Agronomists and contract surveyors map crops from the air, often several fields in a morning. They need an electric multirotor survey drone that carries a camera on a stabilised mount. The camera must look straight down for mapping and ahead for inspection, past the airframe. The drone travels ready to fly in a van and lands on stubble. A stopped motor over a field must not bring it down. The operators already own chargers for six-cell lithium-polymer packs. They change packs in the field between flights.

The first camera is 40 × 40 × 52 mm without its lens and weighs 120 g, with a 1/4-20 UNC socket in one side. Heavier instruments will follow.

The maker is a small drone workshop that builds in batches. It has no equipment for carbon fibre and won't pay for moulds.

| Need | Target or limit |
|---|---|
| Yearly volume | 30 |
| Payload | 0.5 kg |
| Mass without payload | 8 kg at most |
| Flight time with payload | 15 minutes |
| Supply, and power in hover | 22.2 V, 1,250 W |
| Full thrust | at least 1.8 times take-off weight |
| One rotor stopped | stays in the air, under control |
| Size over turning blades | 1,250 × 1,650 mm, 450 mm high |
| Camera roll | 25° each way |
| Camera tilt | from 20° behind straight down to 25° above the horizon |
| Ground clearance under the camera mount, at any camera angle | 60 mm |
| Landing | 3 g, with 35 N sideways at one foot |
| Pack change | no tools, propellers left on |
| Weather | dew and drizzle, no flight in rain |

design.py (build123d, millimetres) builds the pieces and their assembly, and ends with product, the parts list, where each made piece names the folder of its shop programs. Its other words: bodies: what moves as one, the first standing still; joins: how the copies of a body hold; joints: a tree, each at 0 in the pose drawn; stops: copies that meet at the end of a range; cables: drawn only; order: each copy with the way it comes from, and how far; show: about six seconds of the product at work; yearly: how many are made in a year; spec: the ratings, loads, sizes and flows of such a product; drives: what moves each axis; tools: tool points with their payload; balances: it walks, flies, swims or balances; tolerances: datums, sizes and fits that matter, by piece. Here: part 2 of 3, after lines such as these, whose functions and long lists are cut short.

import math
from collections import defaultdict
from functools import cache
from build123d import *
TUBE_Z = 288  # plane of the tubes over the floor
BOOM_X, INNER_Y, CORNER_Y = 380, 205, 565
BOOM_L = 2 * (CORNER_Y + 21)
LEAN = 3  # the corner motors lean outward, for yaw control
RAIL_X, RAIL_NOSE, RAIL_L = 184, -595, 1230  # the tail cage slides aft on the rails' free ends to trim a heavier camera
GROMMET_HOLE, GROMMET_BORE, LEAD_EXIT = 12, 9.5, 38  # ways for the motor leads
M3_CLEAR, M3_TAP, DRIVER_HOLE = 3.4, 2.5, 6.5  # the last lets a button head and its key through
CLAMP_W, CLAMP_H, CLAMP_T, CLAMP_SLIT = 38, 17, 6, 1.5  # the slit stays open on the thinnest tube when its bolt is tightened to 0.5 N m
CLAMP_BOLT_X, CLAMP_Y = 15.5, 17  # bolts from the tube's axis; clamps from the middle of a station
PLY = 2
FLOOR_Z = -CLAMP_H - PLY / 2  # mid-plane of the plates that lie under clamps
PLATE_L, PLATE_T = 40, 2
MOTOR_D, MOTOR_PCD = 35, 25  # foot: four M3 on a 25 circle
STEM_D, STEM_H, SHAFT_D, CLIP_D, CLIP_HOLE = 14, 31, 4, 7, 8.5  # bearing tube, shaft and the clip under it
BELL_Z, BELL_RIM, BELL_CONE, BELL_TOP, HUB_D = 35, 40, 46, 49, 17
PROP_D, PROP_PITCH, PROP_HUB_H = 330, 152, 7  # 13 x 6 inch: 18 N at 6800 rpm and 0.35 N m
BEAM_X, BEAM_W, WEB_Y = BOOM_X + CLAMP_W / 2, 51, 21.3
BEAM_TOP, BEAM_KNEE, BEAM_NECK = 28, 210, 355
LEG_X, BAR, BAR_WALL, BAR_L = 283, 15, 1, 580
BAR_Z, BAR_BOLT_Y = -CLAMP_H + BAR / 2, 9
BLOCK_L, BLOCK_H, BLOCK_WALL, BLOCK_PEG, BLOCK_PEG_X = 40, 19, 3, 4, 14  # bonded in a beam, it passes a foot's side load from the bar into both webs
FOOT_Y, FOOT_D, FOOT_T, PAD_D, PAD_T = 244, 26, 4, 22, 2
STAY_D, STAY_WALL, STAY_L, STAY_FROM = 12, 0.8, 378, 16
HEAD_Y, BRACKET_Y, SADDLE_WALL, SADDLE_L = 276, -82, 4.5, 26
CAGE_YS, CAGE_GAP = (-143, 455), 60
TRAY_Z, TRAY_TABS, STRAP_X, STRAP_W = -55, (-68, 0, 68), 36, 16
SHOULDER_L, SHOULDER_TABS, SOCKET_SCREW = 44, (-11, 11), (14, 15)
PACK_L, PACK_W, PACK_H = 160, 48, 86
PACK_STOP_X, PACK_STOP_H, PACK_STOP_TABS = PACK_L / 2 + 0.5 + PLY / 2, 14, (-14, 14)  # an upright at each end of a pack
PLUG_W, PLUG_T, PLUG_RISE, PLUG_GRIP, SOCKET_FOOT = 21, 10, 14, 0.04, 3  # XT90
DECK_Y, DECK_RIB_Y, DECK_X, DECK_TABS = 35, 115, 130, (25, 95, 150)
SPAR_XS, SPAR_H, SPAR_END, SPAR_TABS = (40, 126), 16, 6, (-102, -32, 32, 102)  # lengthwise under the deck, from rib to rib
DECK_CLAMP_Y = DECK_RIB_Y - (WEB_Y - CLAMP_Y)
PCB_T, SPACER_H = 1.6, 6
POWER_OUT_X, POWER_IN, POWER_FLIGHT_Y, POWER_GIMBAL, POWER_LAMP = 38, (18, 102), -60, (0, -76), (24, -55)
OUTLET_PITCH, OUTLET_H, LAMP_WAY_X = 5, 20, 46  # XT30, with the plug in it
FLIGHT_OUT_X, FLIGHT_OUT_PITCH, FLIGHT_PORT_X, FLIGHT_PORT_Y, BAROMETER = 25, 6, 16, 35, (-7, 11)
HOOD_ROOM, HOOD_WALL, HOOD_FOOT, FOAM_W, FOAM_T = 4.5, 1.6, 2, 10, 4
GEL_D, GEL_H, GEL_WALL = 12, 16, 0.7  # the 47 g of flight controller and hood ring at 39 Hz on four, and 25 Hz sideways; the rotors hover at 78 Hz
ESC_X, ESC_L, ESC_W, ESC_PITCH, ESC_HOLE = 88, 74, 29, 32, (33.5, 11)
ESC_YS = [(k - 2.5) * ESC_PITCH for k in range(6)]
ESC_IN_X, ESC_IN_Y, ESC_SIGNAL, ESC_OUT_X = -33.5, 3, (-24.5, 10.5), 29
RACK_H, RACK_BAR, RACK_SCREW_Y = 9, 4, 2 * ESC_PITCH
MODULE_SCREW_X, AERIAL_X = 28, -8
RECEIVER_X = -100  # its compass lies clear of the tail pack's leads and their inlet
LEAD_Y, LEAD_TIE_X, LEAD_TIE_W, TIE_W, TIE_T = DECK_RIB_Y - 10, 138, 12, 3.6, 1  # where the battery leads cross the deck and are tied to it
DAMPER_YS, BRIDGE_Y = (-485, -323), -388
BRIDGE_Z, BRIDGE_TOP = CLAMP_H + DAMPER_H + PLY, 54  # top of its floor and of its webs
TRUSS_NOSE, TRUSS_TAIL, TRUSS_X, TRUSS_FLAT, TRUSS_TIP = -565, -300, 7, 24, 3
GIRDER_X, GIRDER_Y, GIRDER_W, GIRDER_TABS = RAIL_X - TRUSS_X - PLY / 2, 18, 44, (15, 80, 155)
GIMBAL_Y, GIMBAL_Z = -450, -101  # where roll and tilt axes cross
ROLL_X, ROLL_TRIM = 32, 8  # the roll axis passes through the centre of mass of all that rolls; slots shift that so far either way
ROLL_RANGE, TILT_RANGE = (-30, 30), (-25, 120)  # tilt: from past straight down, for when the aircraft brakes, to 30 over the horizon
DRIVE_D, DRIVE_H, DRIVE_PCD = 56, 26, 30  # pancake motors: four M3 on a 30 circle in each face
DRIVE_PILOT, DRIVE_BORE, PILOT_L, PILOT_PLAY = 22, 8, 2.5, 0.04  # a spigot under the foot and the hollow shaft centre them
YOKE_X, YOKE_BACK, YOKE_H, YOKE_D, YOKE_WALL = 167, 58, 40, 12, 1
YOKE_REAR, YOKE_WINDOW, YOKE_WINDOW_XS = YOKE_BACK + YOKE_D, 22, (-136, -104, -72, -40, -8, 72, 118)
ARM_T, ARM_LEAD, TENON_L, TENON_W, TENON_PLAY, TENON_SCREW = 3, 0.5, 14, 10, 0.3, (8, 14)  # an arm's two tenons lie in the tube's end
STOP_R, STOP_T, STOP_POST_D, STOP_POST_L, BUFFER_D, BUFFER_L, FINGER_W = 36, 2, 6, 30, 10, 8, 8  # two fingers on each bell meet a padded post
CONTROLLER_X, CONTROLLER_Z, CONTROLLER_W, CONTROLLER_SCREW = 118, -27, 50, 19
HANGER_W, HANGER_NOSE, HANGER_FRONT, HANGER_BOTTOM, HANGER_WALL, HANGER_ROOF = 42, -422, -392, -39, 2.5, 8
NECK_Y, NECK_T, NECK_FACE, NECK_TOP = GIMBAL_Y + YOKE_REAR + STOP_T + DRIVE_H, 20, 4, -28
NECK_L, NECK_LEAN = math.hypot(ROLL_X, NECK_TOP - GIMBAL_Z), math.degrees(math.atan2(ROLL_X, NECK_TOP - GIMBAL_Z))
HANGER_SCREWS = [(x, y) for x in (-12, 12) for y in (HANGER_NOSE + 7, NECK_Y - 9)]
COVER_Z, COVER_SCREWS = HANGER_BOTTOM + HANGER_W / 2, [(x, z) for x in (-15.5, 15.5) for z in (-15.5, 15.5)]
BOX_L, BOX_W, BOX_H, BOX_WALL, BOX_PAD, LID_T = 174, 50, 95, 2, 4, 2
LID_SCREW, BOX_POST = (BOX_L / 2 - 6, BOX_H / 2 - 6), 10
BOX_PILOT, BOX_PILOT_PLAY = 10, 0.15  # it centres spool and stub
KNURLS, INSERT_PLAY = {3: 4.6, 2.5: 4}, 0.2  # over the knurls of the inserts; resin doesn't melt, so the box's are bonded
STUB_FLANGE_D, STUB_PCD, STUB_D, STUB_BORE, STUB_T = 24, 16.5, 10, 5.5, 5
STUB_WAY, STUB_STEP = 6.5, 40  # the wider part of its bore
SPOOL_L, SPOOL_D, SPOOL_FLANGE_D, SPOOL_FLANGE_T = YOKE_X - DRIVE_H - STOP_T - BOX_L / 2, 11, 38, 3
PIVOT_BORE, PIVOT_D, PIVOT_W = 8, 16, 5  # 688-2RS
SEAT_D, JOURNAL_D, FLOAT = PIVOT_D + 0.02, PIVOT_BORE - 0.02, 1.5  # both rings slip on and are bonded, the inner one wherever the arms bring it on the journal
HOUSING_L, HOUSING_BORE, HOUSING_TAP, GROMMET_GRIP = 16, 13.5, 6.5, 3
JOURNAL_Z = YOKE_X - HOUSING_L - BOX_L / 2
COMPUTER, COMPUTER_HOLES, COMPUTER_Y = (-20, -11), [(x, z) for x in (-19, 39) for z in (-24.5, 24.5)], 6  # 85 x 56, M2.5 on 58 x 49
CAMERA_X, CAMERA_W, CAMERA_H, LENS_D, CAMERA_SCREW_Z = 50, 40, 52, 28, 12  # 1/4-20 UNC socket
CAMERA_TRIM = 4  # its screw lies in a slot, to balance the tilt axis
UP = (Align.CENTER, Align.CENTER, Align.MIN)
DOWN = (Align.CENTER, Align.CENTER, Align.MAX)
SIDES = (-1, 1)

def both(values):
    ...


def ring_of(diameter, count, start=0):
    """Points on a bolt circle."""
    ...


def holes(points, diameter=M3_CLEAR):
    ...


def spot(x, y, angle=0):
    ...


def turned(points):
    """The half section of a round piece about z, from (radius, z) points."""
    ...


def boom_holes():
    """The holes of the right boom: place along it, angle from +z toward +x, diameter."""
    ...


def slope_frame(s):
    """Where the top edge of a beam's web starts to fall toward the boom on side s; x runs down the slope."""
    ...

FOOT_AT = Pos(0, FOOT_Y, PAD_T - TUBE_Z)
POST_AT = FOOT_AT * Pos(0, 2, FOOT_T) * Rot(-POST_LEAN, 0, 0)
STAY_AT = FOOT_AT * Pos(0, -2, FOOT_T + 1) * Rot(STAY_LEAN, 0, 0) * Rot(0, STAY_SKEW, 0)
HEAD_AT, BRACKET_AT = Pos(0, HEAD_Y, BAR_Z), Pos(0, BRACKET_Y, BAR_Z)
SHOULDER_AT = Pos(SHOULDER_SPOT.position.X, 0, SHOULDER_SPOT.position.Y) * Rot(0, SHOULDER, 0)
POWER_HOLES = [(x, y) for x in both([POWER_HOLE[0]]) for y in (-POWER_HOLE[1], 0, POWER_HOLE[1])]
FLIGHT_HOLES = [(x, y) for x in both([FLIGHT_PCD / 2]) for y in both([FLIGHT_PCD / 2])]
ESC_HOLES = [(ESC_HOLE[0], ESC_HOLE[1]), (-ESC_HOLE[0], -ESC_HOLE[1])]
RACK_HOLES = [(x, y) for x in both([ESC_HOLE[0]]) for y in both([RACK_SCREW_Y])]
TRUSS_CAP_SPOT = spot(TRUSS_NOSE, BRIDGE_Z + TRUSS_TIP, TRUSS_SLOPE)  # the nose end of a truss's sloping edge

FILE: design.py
# ---------------------------------------------------------------- gimbal
def make_gimbal_hanger():
    """A hollow head under the bridge, and a closed neck that leans to the roll motor; z = 0 in the plane of the tubes, y = 0 at the motor's foot."""
    top, nose, front, wall = BRIDGE_Z - PLY, HANGER_NOSE - NECK_Y, HANGER_FRONT - NECK_Y, HANGER_WALL
    side = [(nose, top), (nose, top - HANGER_ROOF - 2), (front, 6), (front, HANGER_BOTTOM), (NECK_T, HANGER_BOTTOM), (NECK_T, NECK_TOP + 13), (0, 10), (0, top)]
    room = [(front + wall, top - HANGER_ROOF), (front + wall, HANGER_BOTTOM + wall), (NECK_T - wall, HANGER_BOTTOM + wall), (NECK_T - wall, NECK_TOP + 12), (-wall, 9), (-wall, top - HANGER_ROOF)]
    foot = Plane(origin=(ROLL_X, 0, GIMBAL_Z), x_dir=(1, 0, 0), z_dir=(0, -1, 0))
    face = Plane(origin=(0, front, COVER_Z), x_dir=(1, 0, 0), z_dir=(0, -1, 0))
    neck = Rot(0, 0, 90 + NECK_LEAN) * Pos(NECK_L / 2, 0)
    with BuildPart() as hanger:
        with BuildSketch(Plane.YZ):
            Polygon(*side, align=None)
        extrude(amount=HANGER_W / 2, both=True)
        with BuildSketch(foot):
            with Locations(neck):
                SlotCenterToCenter(NECK_L, HANGER_W)
            with Locations(Pos(-ROLL_X, NECK_TOP - GIMBAL_Z)):
                Rectangle(2 * HANGER_W, HANGER_W, align=(Align.CENTER, Align.MIN), mode=Mode.SUBTRACT)
        extrude(amount=-NECK_T)
        with BuildSketch(foot):  # lug of the stop post
            with Locations((0, -STOP_R / 2)):
                SlotCenterToCenter(STOP_R, 20, rotation=90)
        extrude(amount=-NECK_FACE)
        with BuildSketch(Plane.YZ):
            Polygon(*room, align=None)
        extrude(amount=HANGER_W / 2 - wall, both=True, mode=Mode.SUBTRACT)
        with BuildSketch(foot.offset(-NECK_FACE)):
            with Locations(neck):
                SlotCenterToCenter(NECK_L, HANGER_W - 2 * wall)
            with Locations(Pos(-ROLL_X, NECK_TOP - GIMBAL_Z)):
                Rectangle(2 * HANGER_W, HANGER_W, align=(Align.CENTER, Align.MIN), mode=Mode.SUBTRACT)
        extrude(amount=NECK_FACE + wall - NECK_T, mode=Mode.SUBTRACT)
        with BuildSketch(foot):
            Circle(DRIVE_PILOT / 2 + 0.1)
            with Locations(*ring_of(DRIVE_PCD, 4, 45), (0, -STOP_R)):
                Circle(M3_CLEAR / 2)
        extrude(amount=-NECK_FACE, mode=Mode.SUBTRACT)
        with BuildSketch(foot.offset(-NECK_FACE)):  # the motor's screws and their key pass the rear wall
            with Locations(*ring_of(DRIVE_PCD, 4, 45)):
                Circle(DRIVER_HOLE / 2)
        extrude(amount=-NECK_T, mode=Mode.SUBTRACT)
        with BuildSketch(face):
            with Locations(*COVER_SCREWS):
                Rectangle(8, 8)
        extrude(amount=-10)
        with BuildSketch(face):  # the powder leaves here
            RectangleRounded(20, 28, 4)
            with Locations(*COVER_SCREWS):
                Circle(2.3 / 2)
        extrude(amount=-9, mode=Mode.SUBTRACT)
        with Locations(*[(x, y - NECK_Y, top) for x, y in HANGER_SCREWS]):
            Cylinder(4 / 2, 6.5, align=DOWN, mode=Mode.SUBTRACT)
    return hanger.part


def make_hanger_cover():
    with BuildPart() as cover:
        with BuildSketch():
            RectangleRounded(HANGER_W, HANGER_W, 3)
            holes(COVER_SCREWS)
        extrude(amount=PLY / 2, both=True)
    return cover.part


def pilot(diameter, tip, root):
    """The outline of a spigot, from the lead-in at its tip to its shoulder."""
    return [(diameter / 2 - 0.4, tip), (diameter / 2, tip + math.copysign(0.4, root - tip)), (diameter / 2, root)]


def make_drive_stator():
    """The fixed half of a gimbal motor, with its bearings and encoder; it stands on z = 0."""
    with BuildPart() as stator:
        revolve(turned([(6.05, -PILOT_L), *pilot(DRIVE_PILOT - PILOT_PLAY, -PILOT_L, 0), (DRIVE_D / 2 - 1, 0), (DRIVE_D / 2, 1), (DRIVE_D / 2, 7), (DRIVE_D / 2 - 4, 7), (DRIVE_D / 2 - 4, 18), (6.05, 18)]), Axis.Z)
        with Locations(*ring_of(DRIVE_PCD, 4, 45)):
            Cylinder(3 / 2, 7, align=UP, mode=Mode.SUBTRACT)
    return stator.part


def make_drive_rotor():
    r = DRIVE_D / 2
    with BuildPart() as rotor:
        revolve(turned([(DRIVE_BORE / 2, 1), (6, 1), (6, 18.5), (r - 3.5, 18.5), (r - 3.5, 8), (r, 8), (r, DRIVE_H - 2), (r - 2, DRIVE_H), (DRIVE_BORE / 2, DRIVE_H)]), Axis.Z)
        with Locations(*[(x, y, DRIVE_H) for x, y in ring_of(DRIVE_PCD, 4, 45)]):
            Cylinder(3 / 2, 6, align=DOWN, mode=Mode.SUBTRACT)
    return rotor.part


CONTROLLER_NUTS = [(x, -CONTROLLER_SCREW) for x in both([CONTROLLER_SCREW])]
CONTROLLER_HOLES = [(CONTROLLER_X + x, CONTROLLER_Z - y) for x, y in CONTROLLER_NUTS]
TENON_HOLES = [(x, z) for x in both([YOKE_X - TENON_SCREW[0]]) for z in both([TENON_SCREW[1]])]
ROLL_SCREW = ring_of(DRIVE_PCD, 4, 45)[0][0]
ROLL_SLOT_L = 2 * (ROLL_SCREW + ROLL_TRIM)


def make_gimbal_yoke():
    """A flat tube along x behind the tilt axis. Its screws bear on the inside of the rear wall, and their key passes the front one."""
    rear, front = Plane.XZ.offset(-YOKE_REAR), Plane.XZ.offset(-YOKE_BACK - YOKE_WALL)
    with BuildPart() as yoke:
        with BuildSketch(Plane.YZ):
            with Locations((YOKE_BACK + YOKE_D / 2, 0)):
                Rectangle(YOKE_D, YOKE_H)
                Rectangle(YOKE_D - 2 * YOKE_WALL, YOKE_H - 2 * YOKE_WALL, mode=Mode.SUBTRACT)
        extrude(amount=YOKE_X, both=True)
        for wall, width, screws in ((rear, M3_CLEAR, CONTROLLER_HOLES + TENON_HOLES), (front, DRIVER_HOLE, CONTROLLER_HOLES)):
            with BuildSketch(wall):
                with Locations(*[(x, 0) for x in YOKE_WINDOW_XS]):
                    Circle(YOKE_WINDOW / 2)
                with Locations(*[(ROLL_X, z) for z in both([ROLL_SCREW])]):
                    SlotCenterToCenter(ROLL_SLOT_L, width)
                with Locations(*screws):
                    Circle(width / 2)
            extrude(amount=YOKE_WALL, mode=Mode.SUBTRACT)
    return yoke.part


def arm_outline():
    with BuildSketch() as outline:
        Circle(YOKE_H / 2)
        Rectangle(YOKE_REAR, YOKE_H, align=(Align.MIN, Align.CENTER))
    return outline.sketch


def tenons():
    """They bear on the tube's rear wall, where the screws draw them."""
    depth = YOKE_D - 2 * YOKE_WALL - TENON_PLAY
    with BuildSketch() as section:
        with Locations(*[(YOKE_REAR - YOKE_WALL - depth / 2, y) for y in both([TENON_SCREW[1]])]):
            RectangleRounded(depth, TENON_W - TENON_PLAY, 1)
    return section.sketch


def make_yoke_arm():
    """Its inner face lies on z = 0, with the tilt axis at the origin and the tube toward +x; both arms are alike."""
    with BuildPart() as arm:
        extrude(arm_outline(), amount=-ARM_T)
        extrude(tenons(), amount=TENON_L)
        chamfer(arm.edges().group_by(Axis.Z)[-1], ARM_LEAD)
        Hole(DRIVE_PILOT / 2)
        chamfer(arm.edges(Select.LAST).filter_by(GeomType.CIRCLE).sort_by(Axis.Z)[-1], ARM_LEAD)
        with Locations(*ring_of(DRIVE_PCD, 4, 45), (STOP_R, 0)):
            Hole(M3_CLEAR / 2)
        with Locations(*[(YOKE_BACK + YOKE_D / 2, y, TENON_SCREW[0]) for y in both([TENON_SCREW[1]])]):
            Cylinder(3 / 2, YOKE_D, rotation=(0, 90, 0), mode=Mode.SUBTRACT)
    return arm.part


def stop_plate(post, travel):
    """A plate for a motor's bell. Its post, at that angle, runs through the travel between two fingers."""
    with BuildPart() as plate:
        with BuildSketch() as outline:
            Circle(YOKE_H / 2)
            for angle, s in zip(travel, SIDES):
                with Locations(spot(0, 0, post + angle) * Pos(STOP_R / 2 + 2, s * (BUFFER_D + FINGER_W) / 2)):
                    RectangleRounded(STOP_R + 4, FINGER_W, 2)
            fillet([corner for corner in outline.vertices() if abs(math.hypot(corner.X, corner.Y) - YOKE_H / 2) < 0.01 and abs(corner.Y) > 0.01], 2)
            holes(ring_of(DRIVE_PCD, 4, 45))
            holes([(0, 0)], DRIVE_BORE + 0.3)
        extrude(amount=STOP_T)
    return plate.part


def make_roll_stop():
    return stop_plate(-90, ROLL_RANGE)


def make_tilt_stop():
    return stop_plate(0, TILT_RANGE)


def make_stop_post():
    with BuildPart() as post:
        Cylinder(STOP_POST_D / 2, STOP_POST_L, align=UP)
        Cylinder(3 / 2, 8, align=UP, mode=Mode.SUBTRACT)
    return post.part


BOX_SPIGOT = pilot(BOX_PILOT - BOX_PILOT_PLAY, -PILOT_L, 0)
SPOOL_END = SPOOL_L + STOP_T + PILOT_L
SPOOL_SPIGOT = pilot(DRIVE_BORE - PILOT_PLAY, SPOOL_END, SPOOL_L)


def make_tilt_spool():
    """From the camera box, at z = 0, to the tilt motor's bell."""
    z = SPOOL_L - SPOOL_FLANGE_T
    waist = [(STUB_FLANGE_D / 2, 0), (STUB_FLANGE_D / 2, STUB_T), (SPOOL_D / 2, STUB_T), (SPOOL_D / 2, z), (SPOOL_FLANGE_D / 2, z), (SPOOL_FLANGE_D / 2, SPOOL_L)]
    with BuildPart() as spool:
        revolve(turned([(STUB_BORE / 2, -PILOT_L), *BOX_SPIGOT, *waist, *SPOOL_SPIGOT[::-1], (STUB_BORE / 2, SPOOL_END)]), Axis.Z)
        with Locations(*ring_of(STUB_PCD, 3)):
            Cylinder(3 / 2, STUB_T, align=UP, mode=Mode.SUBTRACT)
        with Locations(*[(x, y, z) for x, y in ring_of(DRIVE_PCD, 4, 45)]):
            Cylinder(M3_CLEAR / 2, SPOOL_FLANGE_T, align=UP, mode=Mode.SUBTRACT)
    return spool.part


STUB_L = JOURNAL_Z + PIVOT_W + 2
STUB_INSIDE = [(STUB_WAY / 2, -PILOT_L), (STUB_WAY / 2, STUB_STEP), (STUB_BORE / 2, STUB_STEP + 0.2), (STUB_BORE / 2, STUB_L)]
STUB_OUTSIDE = [*pilot(JOURNAL_D, STUB_L, JOURNAL_Z - FLOAT), (STUB_D / 2, JOURNAL_Z - FLOAT), (STUB_D / 2, STUB_T), (STUB_FLANGE_D / 2, STUB_T), (STUB_FLANGE_D / 2, 0)]


def make_pivot_stub():
    """From the camera box, at z = 0, into the pivot bearing; the camera's leads run in its bore."""
    with BuildPart() as stub:
        revolve(turned(STUB_OUTSIDE + BOX_SPIGOT[::-1] + STUB_INSIDE), Axis.Z)
        with Locations(*ring_of(STUB_PCD, 3)):
            Cylinder(M3_CLEAR / 2, STUB_T, align=UP, mode=Mode.SUBTRACT)
    return stub.part


HOUSING_OUTSIDE = [(YOKE_H / 2 - 1, HOUSING_L), (YOKE_H / 2, HOUSING_L - 1), (YOKE_H / 2, 0)]
HOUSING_SPIGOT = pilot(DRIVE_PILOT - PILOT_PLAY, -PILOT_L, 0)
HOUSING_INSIDE = [(SEAT_D / 2 + 0.3, HOUSING_L), (SEAT_D / 2, HOUSING_L - 0.3), (SEAT_D / 2, HOUSING_L - PIVOT_W), (HOUSING_BORE / 2, HOUSING_L - PIVOT_W),
                  (HOUSING_BORE / 2, GROMMET_GRIP - PILOT_L), (GROMMET_HOLE / 2, GROMMET_GRIP - PILOT_L)]


def make_pivot_housing():
    """It stands on the inside of the yoke's left arm, at z = 0."""
    with BuildPart() as housing:
        revolve(turned(HOUSING_OUTSIDE + HOUSING_SPIGOT[::-1] + [(GROMMET_HOLE / 2, -PILOT_L)] + HOUSING_INSIDE[::-1]), Axis.Z)
        with Locations(*ring_of(DRIVE_PCD, 4, 45)):
            Cylinder(3 / 2, HOUSING_TAP, align=UP, mode=Mode.SUBTRACT)
            Cylinder(M3_TAP / 2, HOUSING_TAP + 2, align=UP, mode=Mode.SUBTRACT)
    return housing.part


LID_SCREWS = [(x, z) for x in both([LID_SCREW[0]]) for z in both([LID_SCREW[1]])]
COMPUTER_SCREWS = [(COMPUTER[0] + x, COMPUTER[1] + z) for x, z in COMPUTER_HOLES]


def make_camera_box():
    """A tub about the middle of the tilt axis, open toward the nose."""
    back, depth = Plane.XZ.offset(-BOX_W / 2), BOX_W - LID_T
    with BuildPart() as box:
        with BuildSketch(back):
            RectangleRounded(BOX_L, BOX_H, 4)
        extrude(amount=depth)
        with BuildSketch(back.offset(BOX_WALL)):
            RectangleRounded(BOX_L - 2 * BOX_WALL, BOX_H - 2 * BOX_WALL, 2)
            with Locations(*LID_SCREWS):  # corner posts
                RectangleRounded(BOX_POST, BOX_POST, 3, mode=Mode.SUBTRACT)
            with GridLocations(BOX_L, 0, 2, 1):  # pads for the pivots
                RectangleRounded(2 * BOX_PAD, STUB_FLANGE_D + 6, 1, mode=Mode.SUBTRACT)
        extrude(amount=depth, mode=Mode.SUBTRACT)
        with BuildSketch(back):  # posts for the computer
            with Locations(*COMPUTER_SCREWS):
                Circle(4.3)
        extrude(amount=BOX_W / 2 - COMPUTER_Y)
        with BuildSketch(back):  # seat of the camera
            with Locations((CAMERA_X, CAMERA_SCREW_Z)):
                RectangleRounded(CAMERA_W - 8, 30, 3)
        extrude(amount=(BOX_W - CAMERA_W) / 2)
        with Locations(*[Pos(x, -BOX_W / 2 + LID_T, z) * Rot(90, 0, 0) for x, z in LID_SCREWS]):
            Hole((KNURLS[3] + INSERT_PLAY) / 2, 9)
        with Locations(*[Pos(x, COMPUTER_Y, z) * Rot(90, 0, 0) for x, z in COMPUTER_SCREWS]):
            Cylinder((KNURLS[2.5] + INSERT_PLAY) / 2, 9, align=DOWN, mode=Mode.SUBTRACT)
        with BuildSketch(back):  # vents behind the computer
            with Locations((COMPUTER[0] + 10, COMPUTER[1])):
                with GridLocations(9, 0, 5, 1):
                    SlotOverall(34, 3, rotation=90)
        extrude(amount=BOX_WALL, mode=Mode.SUBTRACT)
        with BuildSketch(back):
            with Locations((CAMERA_X, CAMERA_SCREW_Z)):
                SlotCenterToCenter(2 * CAMERA_TRIM, 6.6, rotation=90)
        extrude(amount=(BOX_W - CAMERA_W) / 2, mode=Mode.SUBTRACT)
        with Locations((CAMERA_X, 0, -BOX_H / 2)):  # the lens looks down through this
            Cylinder(LENS_D / 2 + 1, 2 * BOX_WALL, mode=Mode.SUBTRACT)
        with BuildSketch(Plane.YZ):
            with Locations(*ring_of(STUB_PCD, 3)):
                Circle(M3_CLEAR / 2)
            Circle(BOX_PILOT / 2)
        extrude(amount=BOX_L / 2, both=True, mode=Mode.SUBTRACT)
    return box.part


def make_box_lid():
    with BuildPart() as lid:
        with BuildSketch():
            RectangleRounded(BOX_L, BOX_H, 4)
            holes(LID_SCREWS, 3.8)
        extrude(amount=LID_T / 2, both=True)
    return lid.part


def make_computer():
    """The board lies on z = 0 with its ports toward -x."""
    with BuildPart() as computer:
        with BuildSketch():
            RectangleRounded(85, 56, 3)
            holes(COMPUTER_HOLES, 2.75)
        extrude(amount=PCB_T)
        with Locations((-35, -18, PCB_T), (-35, 0, PCB_T), (-35, 18, PCB_T)):
            Box(18, 14, 15, align=UP)
        with Locations((12, -4, PCB_T)):
            Box(14, 14, 1.5, align=UP)
        with Locations((12, -24.5, PCB_T)):
            Box(46, 5, 8, align=UP)
    return computer.part


def make_camera():
    """It looks down; its 1/4-20 socket faces +y."""
    with BuildPart() as camera:
        with Locations((0, 0, CAMERA_SCREW_Z)):
            Box(CAMERA_W, CAMERA_W, CAMERA_H)
        fillet(camera.edges().filter_by(Axis.Z), 3)
        r, end = LENS_D / 2, -BOX_H / 2 + BOX_WALL + 1
        revolve(turned([(0, 0), (r - 2, 0), (r - 2, -20), (r, -21), (r, end), (r - 2, end), (r - 4, end + 3), (0, end + 1.5)]), Axis.Z)
        with Locations(Pos(0, CAMERA_W / 2, CAMERA_SCREW_Z) * Rot(90, 0, 0)):
            Cylinder(6.35 / 2, 7, align=UP, mode=Mode.SUBTRACT)
    return camera.part


def make_module(length, width, height, screws=()):
    """A cased electronic unit on z = 0, with M3 nuts in its underside."""
    with BuildPart() as module:
        Box(length, width, height, align=UP)
        fillet(module.edges().filter_by(Axis.Z), 3)
        for x, y in screws:
            with Locations((x, y)):
                Cylinder(3 / 2, 7, align=UP, mode=Mode.SUBTRACT)
    return module.part


# ---------------------------------------------------------------- standard parts
def make_screw(d, length, head_d, head_h, key, domed=False):
    edge = [(head_d / 2, 0.2 * head_h), (0.4 * head_d, 0.65 * head_h), (0.27 * head_d, head_h)] if domed else [(head_d / 2, head_h - 0.3), (head_d / 2 - 0.3, head_h)]
    with BuildPart() as screw:
        revolve(turned([(0, -length), (d / 2, -length), (d / 2, 0), (head_d / 2, 0), *edge, (0, head_h)]), Axis.Z)
        with BuildSketch(Plane.XY.offset(head_h)):
            RegularPolygon(key / 2, 6, major_radius=False)
        extrude(amount=-0.55 * head_h, mode=Mode.SUBTRACT)
    return screw.part


def make_cap_screw(length):
    return make_screw(3, length, 5.5, 3, 2.5)


def make_button_screw(length):
    return make_screw(3, length, 5.7, 1.65, 2, domed=True)


def make_set_screw():
    with BuildPart() as screw:
        Cylinder(3 / 2, 6, align=DOWN)
        with BuildSketch():
            RegularPolygon(1.5 / 2, 6, major_radius=False)
        extrude(amount=-2, mode=Mode.SUBTRACT)
    return screw.part


def make_nut(d, flats, hexagon, height):
    with BuildPart() as nut:
        with BuildSketch():
            RegularPolygon(flats / 2, 6, major_radius=False)
        extrude(amount=hexagon)
        Cylinder(0.47 * flats, height, align=UP)
        Hole(d / 2)
    return nut.part


def make_ring(bore, outside, width):
    with BuildPart() as ring:
        Cylinder(outside / 2, width, align=UP)
        Hole(bore / 2)
    return ring.part


def make_insert(d, outside):
    with BuildPart() as insert:
        Cylinder(outside / 2, 5, align=DOWN)
        Hole(d / 2)
    return insert.part


def make_foot_pad():
    with BuildPart() as pad:
        Cylinder(PAD_D / 2, PAD_T, align=DOWN)
    return pad.part


# ---------------------------------------------------------------- where the copies go, and in which order
MID = Pos(0, 0, TUBE_Z)
ACROSS, ALONG, OVER = Location(Plane.XZ), Location(Plane.YZ), Rot(180, 0, 0)  # a plate upright across, upright along, turned over
X, Y, Z = Vector(1, 0, 0), Vector(0, 1, 0), Vector(0, 0, 1)
places, joins, joints, drives = defaultdict(list), [], [], []
bodies = {"frame": []}
SHORT, LONG, FLANGE, PIN, NUT = (name + ", thread lock" for name in ("Short screw", "Long screw", "Flange screw", "Set screw", "Nut"))
COVER_SCREW, MODULE_SCREW, COMPUTER_SCREW, CAMERA_SCREW = (name + " screw, nylon patch" for name in ("Cover", "Module", "Computer", "Camera"))  # thread lock would crack the acrylic lid and the ABS cases


def copy(piece, place):
    """Sets a copy of the piece there, and gives its name."""
    places[piece].append(place)
    return f"{piece}-{len(places[piece])}"


def point(frame, x=0, y=0, z=0):
    return [round(v, 3) for v in (frame * Pos(x, y, z)).position]


def way(frame, direction):
    return [round(v, 5) for v in (frame * Pos(direction)).position - frame.position]


def put(names, frame, direction, travel):
    return {"put": [names] if isinstance(names, str) else names, "from": way(frame, direction), "travel": travel}


def first(name):
    return {"put": [name]}


def group(name, steps, frame, direction, travel):
    """What is built aside, and then put in as one."""
    return [{"group": name, "steps": steps}, put("@" + name, frame, direction, travel)]


def join(how, name, *others):
    joins.extend([name, other, how] for other in others)


def screw_in(piece, frames, travel=20):
    return [put(copy(piece, frame), frame, Z, travel) for frame in frames]


def bolt(piece, frames, grip, nut="Locknut", travel=None):
    """Bolts with their heads at the frames, and a nut grip below each. Where a locknut's ring would stand past the tip, a plain nut is locked instead."""
    return screw_in(piece, frames, travel or grip + 8) + screw_in(nut, [frame * Pos(0, 0, -grip) * OVER for frame in frames], 8)


def clamps_on(tube, frames):
    clamps = [copy("Tube clamp", frame) for frame in frames]
    join("clamp", tube, *clamps)
    return clamps


def clamp_up(frames, above, below):
    """The bolts of these clamps, through plates of those thicknesses."""
    piece = "Station bolt" if above and below else "Clamp bolt"
    heads = [frame * Pos(s * CLAMP_BOLT_X, 0, CLAMP_H + above) for frame in frames for s in SIDES]
    return bolt(piece, heads, 2 * CLAMP_H + above + below, NUT if below and not above else "Locknut")


def pin_to_rails(y):
    """The set screws that place what was slid on to there; its bolts are tightened afterwards."""
    return screw_in(PIN, [MID * Pos(x, y, CLAMP_H) for x in both([RAIL_X])], 10)


def pair(frame):
    return [frame * Pos(0, y, 0) for y in both([CLAMP_Y])]


def motor(name, foot, lead, spin):
    """A motor on its plate. lead: where its leads leave, about its axis. spin: 1 if it turns anticlockwise, seen from above."""
    at = foot * Rot(0, 0, lead)
    stator, bell, plate = copy("Motor stator", at), copy("Motor bell", at), copy("Motor plate", foot * Pos(0, 0, -PLATE_T))
    bodies[name] = [bell]
    joints.append({"name": name, "type": "hinge", "on": "frame", "moves": name, "at": point(at, z=STEM_H / 2), "axis": [spin * v * math.copysign(1, way(at, Z)[2]) for v in way(at, Z)]})
    # 0.0265 N m an ampere: 10 A lasting, and 13.5 A at the controller's limit; 7300 rpm at 10 A on 22.2 V
    drives.append({"joint": name, "by": [stator, bell], "rated": 0.25, "peak": 0.35, "speed": 7300 * 6, "brake": False})
    steps = [{"put": [stator, bell]}, put(plate, at, -Z, 8)]
    steps += screw_in(SHORT, [at * Pos(x, y, -PLATE_T) * OVER for x, y in ring_of(MOTOR_PCD, 4, 45)], 10)
    return group(name + " motor", steps, at, Z, 15)


def propeller(name, foot, spin, angle):
    """All propellers lie the same way up, also under the inverted motors."""
    hub = foot * Pos(0, 0, BELL_TOP + PROP_HUB_H / 2) * (OVER if way(foot, Z)[2] < 0 else Pos()) * Rot(0, 0, angle)
    blade = copy("Propeller CCW" if spin > 0 else "Propeller CW", hub)
    washer = copy("Propeller washer", foot * Pos(0, 0, BELL_TOP + PROP_HUB_H))
    nut = copy("Propeller nut", foot * Pos(0, 0, BELL_TOP + PROP_HUB_H + 1.6))
    bodies[name] += [blade, washer, nut]
    return [put(part, foot, Z, 30) for part in (blade, washer, nut)]


def station(s, y):
    return MID * Pos(s * BOOM_X, y, 0) * Rot(0, s * LEAN * (abs(y) == CORNER_Y), 0)


def motor_foot(s, y, lower):
    return station(s, y) * (Rot(0, 180, 0) if lower else Pos()) * Pos(0, 0, CLAMP_H + PLATE_T)


# name: side, station, inverted, sense of turning, angle of the blades
ROTORS = {
    "front left upper rotor": (-1, -CORNER_Y, False, -1, -35), "front left lower rotor": (-1, -CORNER_Y, True, 1, 4),
    "inner front left rotor": (-1, -INNER_Y, False, 1, 107), "inner rear left rotor": (-1, INNER_Y, False, -1, -29),
    "rear left upper rotor": (-1, CORNER_Y, False, 1, 54), "rear left lower rotor": (-1, CORNER_Y, True, -1, -44),
    "front right upper rotor": (1, -CORNER_Y, False, 1, 93), "front right lower rotor": (1, -CORNER_Y, True, -1, -9),
    "inner front right rotor": (1, -INNER_Y, False, -1, 46), "inner rear right rotor": (1, INNER_Y, False, 1, 36),
    "rear right upper rotor": (1, CORNER_Y, False, -1, 65), "rear right lower rotor": (1, CORNER_Y, True, 1, -39),
}


def cross_beam(y, tubes):
    """The steps that bond a beam round its clamps, and its centre cap. tubes: their names, by x."""
    at = MID * Pos(0, y, 0)
    floor = copy("Beam floor", at * Pos(0, 0, FLOOR_Z))
    webs = [copy("Beam web", at * Pos(0, k, 0) * ACROSS) for k in both([WEB_Y])]
    cap_at = [at * Pos(0, 0, BEAM_TOP + PLY / 2)] + [at * slope_frame(s) * Pos(0, 0, PLY / 2) for s in SIDES]
    caps = [copy(piece, frame) for piece, frame in zip(("Beam cap", "Slope cap", "Slope cap"), cap_at)]
    blocks = [copy("Leg block", at * Pos(x, 0, -CLAMP_H)) for x in both([LEG_X])]
    for web in webs:
        join("glue", web, floor, *caps, *blocks)
    join("glue", floor, *blocks)
    clamps = [name for x, tube in tubes.items() for name in clamps_on(tube, pair(at * Pos(x, 0, 0)))]
    steps = [first(floor), put(clamps + blocks, at, Z, 10), put(webs, at, Z, 10)] + [put(cap, frame, Z, 10) for cap, frame in zip(caps, cap_at)]
    return steps, caps[0], blocks


def cage_frame(y):
    """The front cage is the rear one turned round."""
    return MID * Pos(0, y, 0) * Rot(0, 0, 180 * (y < 0))


SOCKET_AT = SHOULDER_AT * Pos(SOCKET_SCREW[0], 0, PLY / 2)


def battery_cage(y, rails):
    """The steps that build a cage and set it on the rails, and those that fit its socket and its pack."""
    at, name = cage_frame(y), "front cage" if y < 0 else "rear cage"
    world = MID * Pos(0, y, 0)
    plates = [copy("Cage plate", at * Pos(0, k, 0) * ACROSS) for k in both([(CAGE_GAP + PLY) / 2])]
    tray = copy("Battery tray", at * Pos(0, 0, TRAY_Z))
    clamps = [world * Pos(x, 0, 0) for x in both([RAIL_X])]
    shelves = [copy("Cage shelf", frame * Pos(0, 0, FLOOR_Z)) for frame in clamps]
    shoulders = [copy("Shoulder plate", at * Rot(0, 0, turn) * SHOULDER_AT) for turn in (0, 180)]
    socket, collars = copy("Battery socket", at * SOCKET_AT), [clamps_on(rail, [frame])[0] for frame, rail in zip(clamps, rails)]
    for plate in plates:
        join("glue", plate, tray, *shelves, *shoulders)
    stops = [copy("Pack stop", at * Pos(x, 0, TRAY_Z + PLY / 2) * ALONG) for x in both([PACK_STOP_X])]
    join("glue", tray, *stops)
    steps = [first(plates[0]), put([tray, *shelves, *shoulders], at, Y, 10), put(stops, at, Z, 10), put(plates[1], at, Y, 10), put(collars, at, Z, 45)]
    steps = group(name, steps, MID, Y, RAIL_NOSE + RAIL_L - y + 50) + pin_to_rails(y) + clamp_up(clamps, 0, PLY)
    # The socket hangs on the distribution board's lead, and is threaded here once that board is in
    wired = [put(socket, at * SOCKET_AT, Z, 10)] + bolt(FLANGE, [at * SOCKET_AT * Pos(0, k, SOCKET_FOOT) for k in both([SOCKET_SCREW[1]])], SOCKET_FOOT + PLY)
    pack = copy("Battery", at * Pos(0, 0, TRAY_Z + PLY / 2))
    straps = [copy("Battery strap", at * Pos(x, 0, TRAY_Z + PLY / 2)) for x in both([STRAP_X])]
    plug = copy("Battery plug", at * SOCKET_AT * Pos(0, 0, PLUG_RISE))
    for strap in straps:
        join("tie", strap, pack, tray)
    join("press", plug, socket)  # the spring of its two contacts holds the plug
    return steps, wired + [put(pack, at, Z, 125), {"put": straps, "in_place": "tied"}, put(plug, at * SOCKET_AT, -X, 15)]


DECK = MID * Pos(0, DECK_Y, -CLAMP_H)  # top face of the deck
POWER_AT = DECK * Pos(0, 0, SPACER_H)
FLIGHT_AT = POWER_AT * Pos(0, 0, PCB_T + GEL_H)


def rack_frame(s):
    return DECK * Rot(0, 0, 90 - 90 * s) * Pos(ESC_X, 0, 0)


def centre_deck(rails):
    deck = copy("Deck", DECK * Pos(0, 0, -PLY / 2))
    ribs = [copy("Deck rib", DECK * Pos(0, y, CLAMP_H) * ACROSS) for y in both([DECK_RIB_Y])]
    spars = [copy("Deck spar", DECK * Pos(x, 0, -PLY) * ALONG) for x in both(SPAR_XS)]
    join("glue", deck, *ribs, *spars)
    clamps = [[DECK * Pos(x, y, CLAMP_H) for y in both([DECK_CLAMP_Y])] for x in both([RAIL_X])]
    collars = [name for frames, rail in zip(clamps, rails) for name in clamps_on(rail, frames)]
    steps = [first(deck), put(ribs, DECK, Z, 10), put(spars, DECK, -Z, 10), put(collars, DECK, Z, 40)]
    for s in SIDES:
        at = rack_frame(s)
        steps += [put(copy("Controller rack", at), at, Z, 10)] + screw_in("Rack screw", [at * Pos(x, y, -PLY) * OVER for x, y in RACK_HOLES], 10)
        steps += [put([copy("Speed controller", at * Pos(0, y, RACK_H)) for y in ESC_YS], at, Z, 10)]
        steps += screw_in("Controller screw", [at * Pos(x, y + k, RACK_H + PCB_T) for k in ESC_YS for x, y in ESC_HOLES], 10)
    power = [first(copy("Distribution board", POWER_AT)), put([copy("Gel mount", POWER_AT * Pos(x, y, PCB_T)) for x, y in FLIGHT_HOLES], DECK, Z, 10)]
    power += screw_in(NUT, [POWER_AT * Pos(x, y, 0) * OVER for x, y in FLIGHT_HOLES], 6)
    steps += [put([copy("Board spacer", DECK * Pos(x, y, 0)) for x, y in POWER_HOLES], DECK, Z, 10)] + group("distribution", power, DECK, Z, 10)
    steps += bolt("Board bolt", [POWER_AT * Pos(x, y, PCB_T) for x, y in POWER_HOLES], PCB_T + SPACER_H + PLY, NUT)
    hood, foam = copy("Flight hood", FLIGHT_AT * Pos(0, 0, PCB_T)), copy("Barometer foam", FLIGHT_AT * Pos(*BAROMETER, PCB_T + HOOD_ROOM))
    join("glue", hood, foam)
    steps += [put(copy("Flight controller", FLIGHT_AT), DECK, Z, 10)] + group("hood", [first(hood), put(foam, DECK, -Z, 10)], DECK, Z, 10)
    steps += screw_in(LONG, [FLIGHT_AT * Pos(x, y, PCB_T + HOOD_FOOT) for x, y in FLIGHT_HOLES], 15)
    ties = [copy("Deck tie", MID * Pos(0, DECK_Y, 0) * Rot(0, 0, turn) * Pos(LEAD_TIE_X, 0, 0) * ALONG) for turn in (0, 180)]
    join("tie", deck, *ties)
    return group("deck", steps, MID, Y, RAIL_NOSE + RAIL_L + DECK_RIB_Y) + pin_to_rails(DECK_Y - DECK_CLAMP_Y) + clamp_up(sum(clamps, []), 0, PLY) + [{"put": ties, "in_place": "tied"}]


def leg_frame(s, blocks):
    at = MID * Pos(s * LEG_X, 0, 0)
    bar = copy("Leg bar", at * Pos(0, 0, BAR_Z))
    join("glue", bar, *blocks)  # epoxy is run in through the blocks' key holes once the screws hold the bar
    heads = [at * Pos(0, y + k, BAR_WALL - CLAMP_H) for y in both([INNER_Y]) for k in both([BAR_BOLT_Y])]
    steps = [put(bar, at, Y, BAR_L)] + bolt(LONG, heads, BAR_WALL + PLY, NUT, travel=50)
    for turn in (0, 180):
        leg = at * Rot(0, 0, turn)
        foot, pad = copy("Foot", leg * FOOT_AT), copy("Foot pad", leg * FOOT_AT)
        post, stay = copy("Leg post", leg * POST_AT * ACROSS), copy("Leg stay", leg * STAY_AT * Pos(0, 0, STAY_FROM))
        head, bracket = copy("Leg head", leg * HEAD_AT), copy("Stay bracket", leg * BRACKET_AT)
        join("glue", foot, post, stay, pad)
        join("glue", post, head)
        join("glue", stay, bracket)
        bonded = [first(foot), put(pad, leg, -Z, 5), put(post, leg * POST_AT, Z, 20), put(head, leg * POST_AT, Z, 30), put(stay, leg * STAY_AT, Z, 25), put(bracket, leg * STAY_AT, Z, 25)]
        steps.append(put([copy("Bar sleeve", leg * seat * ALONG * Pos(0, 0, -BAR / 2)) for seat in (HEAD_AT, BRACKET_AT)], leg, X, BAR + 3))
        steps += [{"group": f"leg {foot[-1]}", "steps": bonded}, {"put": [f"@leg {foot[-1]}"], "path": [way(leg, -30 * Z), way(leg, 60 * X)]}]
        half = BAR / 2 + SADDLE_WALL
        steps += bolt("Leg bolt", [leg * seat * Rot(0, 90, 0) * Pos(0, 0, half) for seat in (HEAD_AT, BRACKET_AT * Rot(0, 0, 180))], 2 * half)
    lamp = copy("Position lamp", at * Pos(0, 0, -CLAMP_H))
    join("glue", bar, lamp)  # foam tape
    return steps + [put(lamp, at, s * X, 30)]


def stop_post(at, wall):
    """A padded post that stands along z, screwed through a wall of that thickness."""
    post, buffer = copy("Stop post", at), copy("Stop buffer", at * Pos(0, 0, STOP_POST_L - BUFFER_L))
    join("glue", post, buffer)
    return [put(post, at, Z, 10), put(buffer, at, Z, 10)] + screw_in(LONG if wall < 4 else FLANGE, [at * Pos(0, 0, -wall) * OVER], 12)

def bridge(rails):
    """The bridge with its hanger, set on four dampers on the rails."""
    seats, steps = [], []
    for x, rail in zip(both([RAIL_X]), rails):
        for y in DAMPER_YS[::-1]:
            seats.append(MID * Pos(x, y, 0))
            steps.append(put(clamps_on(rail, seats[-1:]), MID, -Y, y - RAIL_NOSE + 10))
    steps += screw_in("Damper", [seat * Pos(0, 0, CLAMP_H) for seat in seats], 10) + clamp_up(seats, 0, 0)
    floor = copy("Bridge floor", MID * Pos(0, 0, BRIDGE_Z - PLY / 2))
    webs = [copy("Girder web", MID * Pos(0, BRIDGE_Y + y, 0) * ACROSS) for y in both([GIRDER_Y])]
    top = copy("Girder cap", MID * Pos(0, BRIDGE_Y, BRIDGE_TOP + PLY / 2))
    join("glue", floor, *webs)
    join("glue", top, *webs)
    built = [first(floor), put(webs, MID, Z, 10)]
    for x in both([RAIL_X]):
        trusses = [copy("Bridge truss", MID * Pos(x + k, 0, 0) * ALONG) for k in both([TRUSS_X])]
        cap_at = MID * Pos(x, 0, 0) * ALONG * TRUSS_CAP_SPOT * Rot(-90, 0, 0) * Pos(0, 0, PLY / 2)
        cap = copy("Truss cap", cap_at)
        for truss in trusses:
            join("glue", truss, floor, cap, top)
        built += [put(trusses, MID, Z, 30), put(cap, cap_at, Z, 10)]
    hanger = copy("Gimbal hanger", MID * Pos(0, NECK_Y, 0))
    inserts = [copy("Insert", MID * Pos(x, y, BRIDGE_Z - PLY)) for x, y in HANGER_SCREWS]
    join("press", hanger, *inserts)  # their knurls are melted in
    cover_at = MID * Pos(0, HANGER_FRONT - PLY / 2, COVER_Z) * ACROSS
    head = [first(hanger), put(inserts, MID, Z, 10), put(copy("Hanger cover", cover_at), cover_at, Z, 10)]
    head += screw_in("Rack screw", [cover_at * Pos(x, z, PLY / 2) for x, z in COVER_SCREWS], 12) + stop_post(ROLL_AT * Pos(0, -STOP_R, 0), NECK_FACE)
    built += [put(top, MID, Z, 10)] + group("hanger", head, MID, -Z, 10)
    built += screw_in(SHORT, [MID * Pos(x, y, BRIDGE_Z) for x, y in HANGER_SCREWS], 10)
    tie = copy("Neck tie", NECK_TIE_AT)
    join("tie", hanger, tie)
    return steps + group("bridge", built, MID, Z, 180) + screw_in(SHORT, [seat * Pos(0, 0, BRIDGE_Z) for seat in seats], 30) + [{"put": [tie], "in_place": "tied"}]


GIMBAL = MID * Pos(0, GIMBAL_Y, GIMBAL_Z)
ROLL_AT = MID * Pos(ROLL_X, NECK_Y, GIMBAL_Z) * Rot(90, 0, 0)  # z runs from the foot of a motor to its bell
NECK_TIE_AT = MID * Pos(ROLL_X, NECK_Y, GIMBAL_Z) * Rot(0, -NECK_LEAN, 0) * Pos(0, 0, NECK_L / 2 + 8)
TILT_AT = GIMBAL * Pos(YOKE_X, 0, 0) * ALONG * OVER
CONTROLLER_AT = GIMBAL * Pos(CONTROLLER_X, YOKE_REAR, CONTROLLER_Z) * Rot(-90, 0, 0)
YOKE_TIE_XS = (-88, -24)


def on_circle(frame, z, flipped, diameter=DRIVE_PCD, count=4, start=45):
    return [frame * Pos(x, y, z) * (OVER if flipped else Pos()) for x, y in ring_of(diameter, count, start)]


def names_in(steps):
    return [n for step in steps for n in (names_in(step["steps"]) if "group" in step else step["put"]) if n[0] != "@"]


def gimbal():
    right, left = GIMBAL * Pos(BOX_L / 2, 0, 0) * ALONG, GIMBAL * Pos(-BOX_L / 2, 0, 0) * ALONG * OVER
    housing_at = GIMBAL * Pos(-YOKE_X, 0, 0) * ALONG
    box, spool, stub = copy("Camera box", GIMBAL), copy("Tilt spool", right), copy("Pivot stub", left)
    roll = [copy("Gimbal motor stator", ROLL_AT), copy("Gimbal motor rotor", ROLL_AT)]
    tilt = [copy("Gimbal motor stator", TILT_AT), copy("Gimbal motor rotor", TILT_AT)]
    housing, seat = copy("Pivot housing", housing_at), left * Pos(0, 0, JOURNAL_Z)
    outer, inner = copy("Pivot bearing outer ring", seat), copy("Pivot bearing inner ring", seat)
    join("glue", housing, outer)
    join("glue", stub, inner)
    stop_at = right * Pos(0, 0, SPOOL_L)
    drive = [{"put": tilt}, put(copy("Tilt stop", stop_at), right, -Z, 10), put(spool, right, -Z, 10)] + screw_in(FLANGE, on_circle(stop_at, -SPOOL_FLANGE_T, True), 12)
    inserts = [copy("Bonded insert", GIMBAL * Pos(x, LID_T - BOX_W / 2, z) * ACROSS) for x, z in LID_SCREWS]
    inserts += [copy("Small insert", GIMBAL * Pos(x, COMPUTER_Y, z) * ACROSS) for x, z in COMPUTER_SCREWS]
    join("glue", box, *inserts)
    head = [first(box), put(inserts, GIMBAL, -Y, 40)] + group("tilt drive", drive, right, Z, 10) + screw_in(LONG, on_circle(right, -BOX_PAD, True, STUB_PCD, 3, 0), 12)
    head += [put(stub, left, Z, 10)] + bolt("Board bolt", on_circle(left, STUB_T, False, STUB_PCD, 3, 0), STUB_T + BOX_PAD)
    computer_at = GIMBAL * Pos(COMPUTER[0], COMPUTER_Y, COMPUTER[1]) * ACROSS
    head += [put(copy("Camera computer", computer_at), GIMBAL, -Y, 45)] + screw_in(COMPUTER_SCREW, [computer_at * Pos(x, y, PCB_T) for x, y in COMPUTER_HOLES], 45)
    head += [put(copy("Camera", GIMBAL * Pos(CAMERA_X, 0, 0)), GIMBAL, -Y, 50)]
    head += screw_in(CAMERA_SCREW, [GIMBAL * Pos(CAMERA_X, BOX_W / 2, CAMERA_SCREW_Z) * Rot(-90, 0, 0)], 12)
    sensor, lid = copy("Gimbal sensor", GIMBAL * Pos(-45, BOX_W / 2 - BOX_WALL, 32) * ACROSS), copy("Box lid", GIMBAL * Pos(0, (LID_T - BOX_W) / 2, 0) * ACROSS)
    join("glue", box, sensor)  # thin mounting tape
    head += [put(sensor, GIMBAL, -Y, 50), put(lid, GIMBAL, -Y, 10)] + screw_in(COVER_SCREW, [GIMBAL * Pos(x, -BOX_W / 2, z) * ACROSS for x, z in LID_SCREWS], 12)
    right_arm = group("right arm", [first(copy("Yoke arm", TILT_AT)), *stop_post(TILT_AT * Pos(STOP_R, 0, 0), ARM_T)], TILT_AT, -Z, 35)
    right_arm += screw_in(LONG, on_circle(TILT_AT, -ARM_T, True), 12)
    bush = copy("Yoke grommet", housing_at * Pos(0, 0, GROMMET_GRIP - PILOT_L) * OVER)
    join("snap", housing, bush)
    left_arm = [first(housing), put([outer, inner], housing_at, Z, 10), put(copy("Yoke arm", housing_at), housing_at, -Z, 20), put(bush, housing_at, -Z, 8)]
    left_arm += screw_in(LONG, on_circle(housing_at, -ARM_T, True), 12)
    yoke = copy("Gimbal yoke", GIMBAL)
    carrier = [first(yoke), put(copy("Roll stop", ROLL_AT * Pos(0, 0, DRIVE_H)), GIMBAL, Y, 10), put(roll, GIMBAL, Y, 10)]
    carrier += screw_in(LONG, on_circle(ROLL_AT, DRIVE_H + STOP_T + YOKE_WALL, False), 22) + [put(copy("Gimbal controller", CONTROLLER_AT), GIMBAL, Y, 10)]
    carrier += screw_in(MODULE_SCREW, [CONTROLLER_AT * Pos(x, y, -YOKE_WALL) * OVER for x, y in CONTROLLER_NUTS], 22)
    ties = [copy("Yoke tie", GIMBAL * Pos(x, 0, 0) * ALONG) for x in YOKE_TIE_XS]
    join("tie", yoke, *ties)
    # The head slides into the tube with its right arm; the left arm then slides into the tube and over the journal
    steps = carrier + group("camera head", head + right_arm, GIMBAL, X, 20) + group("left arm", left_arm, GIMBAL, -X, 20)
    steps += screw_in(LONG, [GIMBAL * Pos(x, YOKE_REAR, z) * Rot(-90, 0, 0) for x, z in TENON_HOLES], 12) + [{"put": ties, "in_place": "tied"}]
    bodies["camera"] = [n for n in names_in(head) if n != tilt[0]] + [inner]
    bodies["yoke"] = [n for n in names_in(steps) if n != roll[0] and n not in bodies["camera"]]
    joints.append({"name": "gimbal roll", "type": "hinge", "on": "frame", "moves": "yoke", "at": point(ROLL_AT, z=DRIVE_H / 2), "axis": [0, 1, 0], "range": ROLL_RANGE})
    joints.append({"name": "gimbal tilt", "type": "hinge", "on": "yoke", "moves": "camera", "at": point(GIMBAL, ROLL_X), "axis": [-1, 0, 0], "range": TILT_RANGE})
    drives.extend({"joint": joint, "by": by, "rated": 0.3, "peak": 0.45, "speed": 120, "brake": False} for joint, by in (("gimbal roll", roll), ("gimbal tilt", tilt)))
    return group("gimbal", steps, GIMBAL, -Y, 40) + screw_in(FLANGE, on_circle(ROLL_AT, -NECK_FACE, True), 30)


RADIO_AT = MID * Pos(0, INNER_Y, -CLAMP_H - PLY)
RECEIVER_AT = MID * Pos(RECEIVER_X, INNER_Y, BEAM_TOP + PLY)
TIE_YS, BIGHT_X = (275, 300, 325, 350), 80  # the tail pack's leads lie in a bight, which pays out as its cage slides aft


def airframe():
    """Places every copy, and gives the order of assembly."""
    rails = [copy("Rail", MID * Pos(x, RAIL_NOSE, 0)) for x in both([RAIL_X])]
    booms = [copy("Boom", MID * Pos(s * BOOM_X, 0, 0) * Rot(0, 0, 90 - 90 * s)) for s in SIDES]
    tubes = dict(zip(both([RAIL_X, BOOM_X]), rails + booms))
    (front, _, front_blocks), (rear, rear_cap, rear_blocks) = cross_beam(-INNER_Y, tubes), cross_beam(INNER_Y, tubes)
    (front_cage, front_pack), (rear_cage, rear_pack) = (battery_cage(y, rails) for y in CAGE_YS)
    clamp_rails = lambda y: clamp_up([frame for x in both([RAIL_X]) for frame in pair(MID * Pos(x, y, 0))], 0, PLY)
    steps = front + [put(rails, MID, Y, 450)] + pin_to_rails(CLAMP_Y - INNER_Y) + front_cage + centre_deck(rails)
    steps += group("rear beam", rear, MID, Y, RAIL_NOSE + RAIL_L - INNER_Y + 40) + pin_to_rails(INNER_Y - CLAMP_Y) + rear_cage
    steps += [put(booms, MID, Y, BOOM_L)]
    for s, boom in zip(SIDES, booms):
        for y, angle, diameter in boom_holes():
            if diameter == GROMMET_HOLE:
                hole = MID * Rot(0, 0, 90 - 90 * s) * Pos(BOOM_X, y, 0) * Rot(0, angle, 0)
                grommet = copy("Grommet", hole)
                join("snap", boom, grommet)
                steps.append(put(grommet, hole, Z, 6))
        for y in both([INNER_Y, CORNER_Y]):
            at, corner, out = station(s, y), abs(y) == CORNER_Y, math.copysign(1, y)
            if corner:
                steps += [put(clamps_on(boom, [at * Pos(0, out * k, 0)]), at, out * Y, PLATE_L + 5) for k in both([CLAMP_Y])]
            steps += screw_in(PIN, [at * Pos(0, -out * CLAMP_Y, CLAMP_H)], 10)
            for name, (side, place, inverted, spin, _) in ROTORS.items():
                if (side, place) == (s, y):
                    steps += motor(name, motor_foot(s, y, inverted), -90 * out if corner else 90 + 90 * s, spin)
            steps += clamp_up(pair(at), PLATE_T, PLATE_T)
    for s, *blocks in zip(SIDES, front_blocks, rear_blocks):
        steps += leg_frame(s, blocks)
    steps += clamp_rails(-INNER_Y) + clamp_rails(INNER_Y) + bridge(rails) + gimbal()
    ends = [(boom, Pos(s * BOOM_X, y, 0)) for s, boom in zip(SIDES, booms) for y in both([BOOM_L / 2])]
    ends += [(rail, Pos(s * RAIL_X, y, 0)) for s, rail in zip(SIDES, rails) for y in (RAIL_NOSE, RAIL_NOSE + RAIL_L)]
    for tube, end in ends:
        at = MID * end * Rot(-math.copysign(90, end.position.Y), 0, 0)
        plug = copy("Tube plug", at)
        join("press", tube, plug)
        steps.append(put(plug, at, Z, 15))
    receiver, ties = copy("Satellite receiver", RECEIVER_AT), [copy("Cable tie", MID * Pos(RAIL_X, y, 0)) for y in TIE_YS]
    join("glue", rear_cap, receiver)  # foam tape
    join("tie", rails[1], *ties)
    steps += [put(receiver, MID, Z, 10), put(copy("Radio", RADIO_AT), MID, -Z, 10)] + screw_in(COVER_SCREW, [RADIO_AT * Pos(x, 0, PLY) for x in both([MODULE_SCREW_X])], 60)
    steps += [put(copy("Aerial", RADIO_AT * Pos(AERIAL_X, 0, -10)), MID, -Z, 12), {"put": ties, "in_place": "tied"}] + front_pack + rear_pack
    for name, (s, y, inverted, spin, angle) in ROTORS.items():
        steps += propeller(name, motor_foot(s, y, inverted), spin, angle)
    return steps


order = airframe()


# ---------------------------------------------------------------- cables
def cable(d, finish, *stops):
    """A cable past the stops, (body, point) or a point on the frame, with its corners rounded to 3.3 diameters."""
    stops = [stop if isinstance(stop, tuple) else ("frame", stop) for stop in stops]
    corners = [Vector(at) for _, at in stops]
    runs = [(b - a).normalized() for a, b in zip(corners, corners[1:])]
    through = [(stops[0][0], corners[0], runs[0])]
    for (body, _), corner, a, b in zip(stops[1:], corners[1:], runs, runs[1:]):
        half = math.radians(a.get_angle(b)) / 2
        reach, rise = 3.3 * d * math.tan(half), 3.3 * d * (1 / math.cos(half) - 1)
        if half < 0.12:
            through.append((body, corner, a + b))
        else:
            through += [(body, corner - a * reach, a), (body, corner + (b - a).normalized() * rise, a + b), (body, corner + b * reach, b)]
    through.append((stops[-1][0], corners[-1], runs[-1]))
    return {"d": d, "finish": finish, "through": [[body, [round(v, 2) for v in at], [round(v, 3) for v in run.normalized()]] for body, at, run in through]}


def arch(d, finish, start, end, top):
    """A lead that rises from one board and comes down on another; top counts from the plane of the tubes."""
    return cable(d, finish, start, [*start[:2], TUBE_Z + top], [*end[:2], TUBE_Z + top], end)


RED, BLACK, WHITE = "red rubber", "black rubber", "white plastic"
POWER_TOP, FLIGHT_TOP = POWER_AT * Pos(0, 0, PCB_T), FLIGHT_AT * Pos(0, 0, PCB_T)


def rotor_leads():
    """Each speed controller's supply and signal, and its motor lead: along the deck, out through a beam, on inside the boom."""
    for name, (s, y, inverted, _, _) in ROTORS.items():
        out, inner, up = math.copysign(1, y), abs(y) == INNER_Y, -1 if inverted else 1
        rank = 0 if inner else 1 + inverted
        row = s * out * (2.5 - rank)
        half = Rot(0, 0, 90 - 90 * s)
        board = rack_frame(s) * Pos(0, row * ESC_PITCH, RACK_H + PCB_T)
        for finish, k in ((RED, ESC_IN_Y), (BLACK, -ESC_IN_Y)):
            yield arch(2.5, finish, point(POWER_TOP * half, POWER_OUT_X, row * ESC_PITCH + math.copysign(OUTLET_PITCH / 2, k)), point(board, ESC_IN_X, k), OUTLET_H)
        yield arch(1.6, BLACK, point(FLIGHT_TOP * half, FLIGHT_OUT_X, row * FLIGHT_OUT_PITCH), point(board, *ESC_SIGNAL), 24 + 2 * rank)
        start, lane, beam, aside = point(board, ESC_OUT_X, 0, 2.1), s * (135 + 5.5 * rank), MID * Pos(0, out * INNER_Y, 0), out * 6 * (1 - rank)
        stops = [start, [lane, *start[1:]], point(beam, lane, aside, 14), point(beam, s * (RAIL_X + 25), aside, 17)]
        stops.append(point(beam, s * (LEG_X + BLOCK_L / 2), aside, 7))
        if inner:
            stops += [point(beam, s * (BOOM_X - 46), 0, 12), point(beam, s * (BOOM_X - 27), 0, 22), point(beam, s * (BOOM_X - 16), 0, 22)]
        else:
            corner = station(s, y)
            stops += [point(beam, s * (BOOM_X - 40), 0, 2.2 * up), point(beam, s * (BOOM_X + 5), 0, 2.2 * up)]
            stops += [point(corner, 0, -out * along, up * z) for along, z in ((LEAD_EXIT + 9, 3), (LEAD_EXIT - 10, 22), (16, 22))]
        yield cable(4, BLACK, *stops)


def battery_leads():
    """From each pack to its plug, and from its socket to the near end of the distribution board."""
    for y in CAGE_YS:
        cage, turn = cage_frame(y), Rot(0, 0, 180 * (y < 0))
        socket, deck = cage * SOCKET_AT * Pos(0, 0, PLUG_RISE), MID * Pos(0, DECK_Y, 0) * turn
        for finish, k in ((RED, -1), (BLACK, 1)):
            knee, root = point(socket, -50, 5 * k), point(cage, PACK_L / 2 - 22, 5 * k, TRAY_Z + PLY / 2 + PACK_H)
            yield cable(5, finish, root, [*root[:2], knee[2]], knee, point(socket, -20, 5 * k))
            lane, cross = 157 + 3 * k, LEAD_Y - 3 * k
            stops = [point(socket, 26, 5 * k), point(socket, 46.5 + 3 * k, 5 * k)]
            if y > 0:
                stops += [point(MID, x, y - back, z) for x, back, z in ((159 + 2 * k, 50, 5 - 3 * k), (BIGHT_X, 50, -2.7 * k), (BIGHT_X, 84, -2.7 * k), (RAIL_X - 15.6, 84, -2.7 * k))]
                stops += [point(MID, RAIL_X - 15.6, TIE_YS[0] - 6, -2.7 * k), point(MID, lane, INNER_Y + 30, -5)]
            stops += [point(deck, lane, cross, -9), point(deck, LEAD_TIE_X - 8, cross, 3 - CLAMP_H), point(deck, 60, cross, 13 + 3 * k), point(deck, -k * POWER_IN[0], POWER_IN[1], 13 + 3 * k)]
            yield cable(5, finish, *stops, point(POWER_TOP * turn, -k * POWER_IN[0], POWER_IN[1]))


def signal_leads():
    yield arch(2.5, BLACK, point(POWER_TOP, 0, POWER_FLIGHT_Y), point(FLIGHT_TOP, 0, -FLIGHT_PORT_Y), 26)
    port = point(FLIGHT_TOP, -FLIGHT_PORT_X, FLIGHT_PORT_Y)
    yield cable(2.5, BLACK, port, [*port[:2], TUBE_Z + 28], point(RECEIVER_AT, 0, -45, 3), point(RECEIVER_AT, 0, -24, 3))
    port = point(FLIGHT_TOP, FLIGHT_PORT_X, FLIGHT_PORT_Y)
    yield cable(2.5, BLACK, port, [*port[:2], TUBE_Z + 26], point(MID, 0, INNER_Y - 38, 26), point(RADIO_AT, 0, -38, -5), point(RADIO_AT, 0, -15, -5))
    for s in SIDES:
        deck, lamp = MID * Pos(0, DECK_Y, 0) * Rot(0, 0, 90 - 90 * s), MID * Pos(s * (LEG_X - BAR / 2), 0, -38)
        x, y = POWER_LAMP
        yield cable(1.6, BLACK, point(lamp), point(lamp, -20 * s), point(deck, LAMP_WAY_X, y, -38), point(deck, LAMP_WAY_X, y, 3), point(deck, x, y, 3), point(POWER_TOP * Rot(0, 0, 90 - 90 * s), x, y))
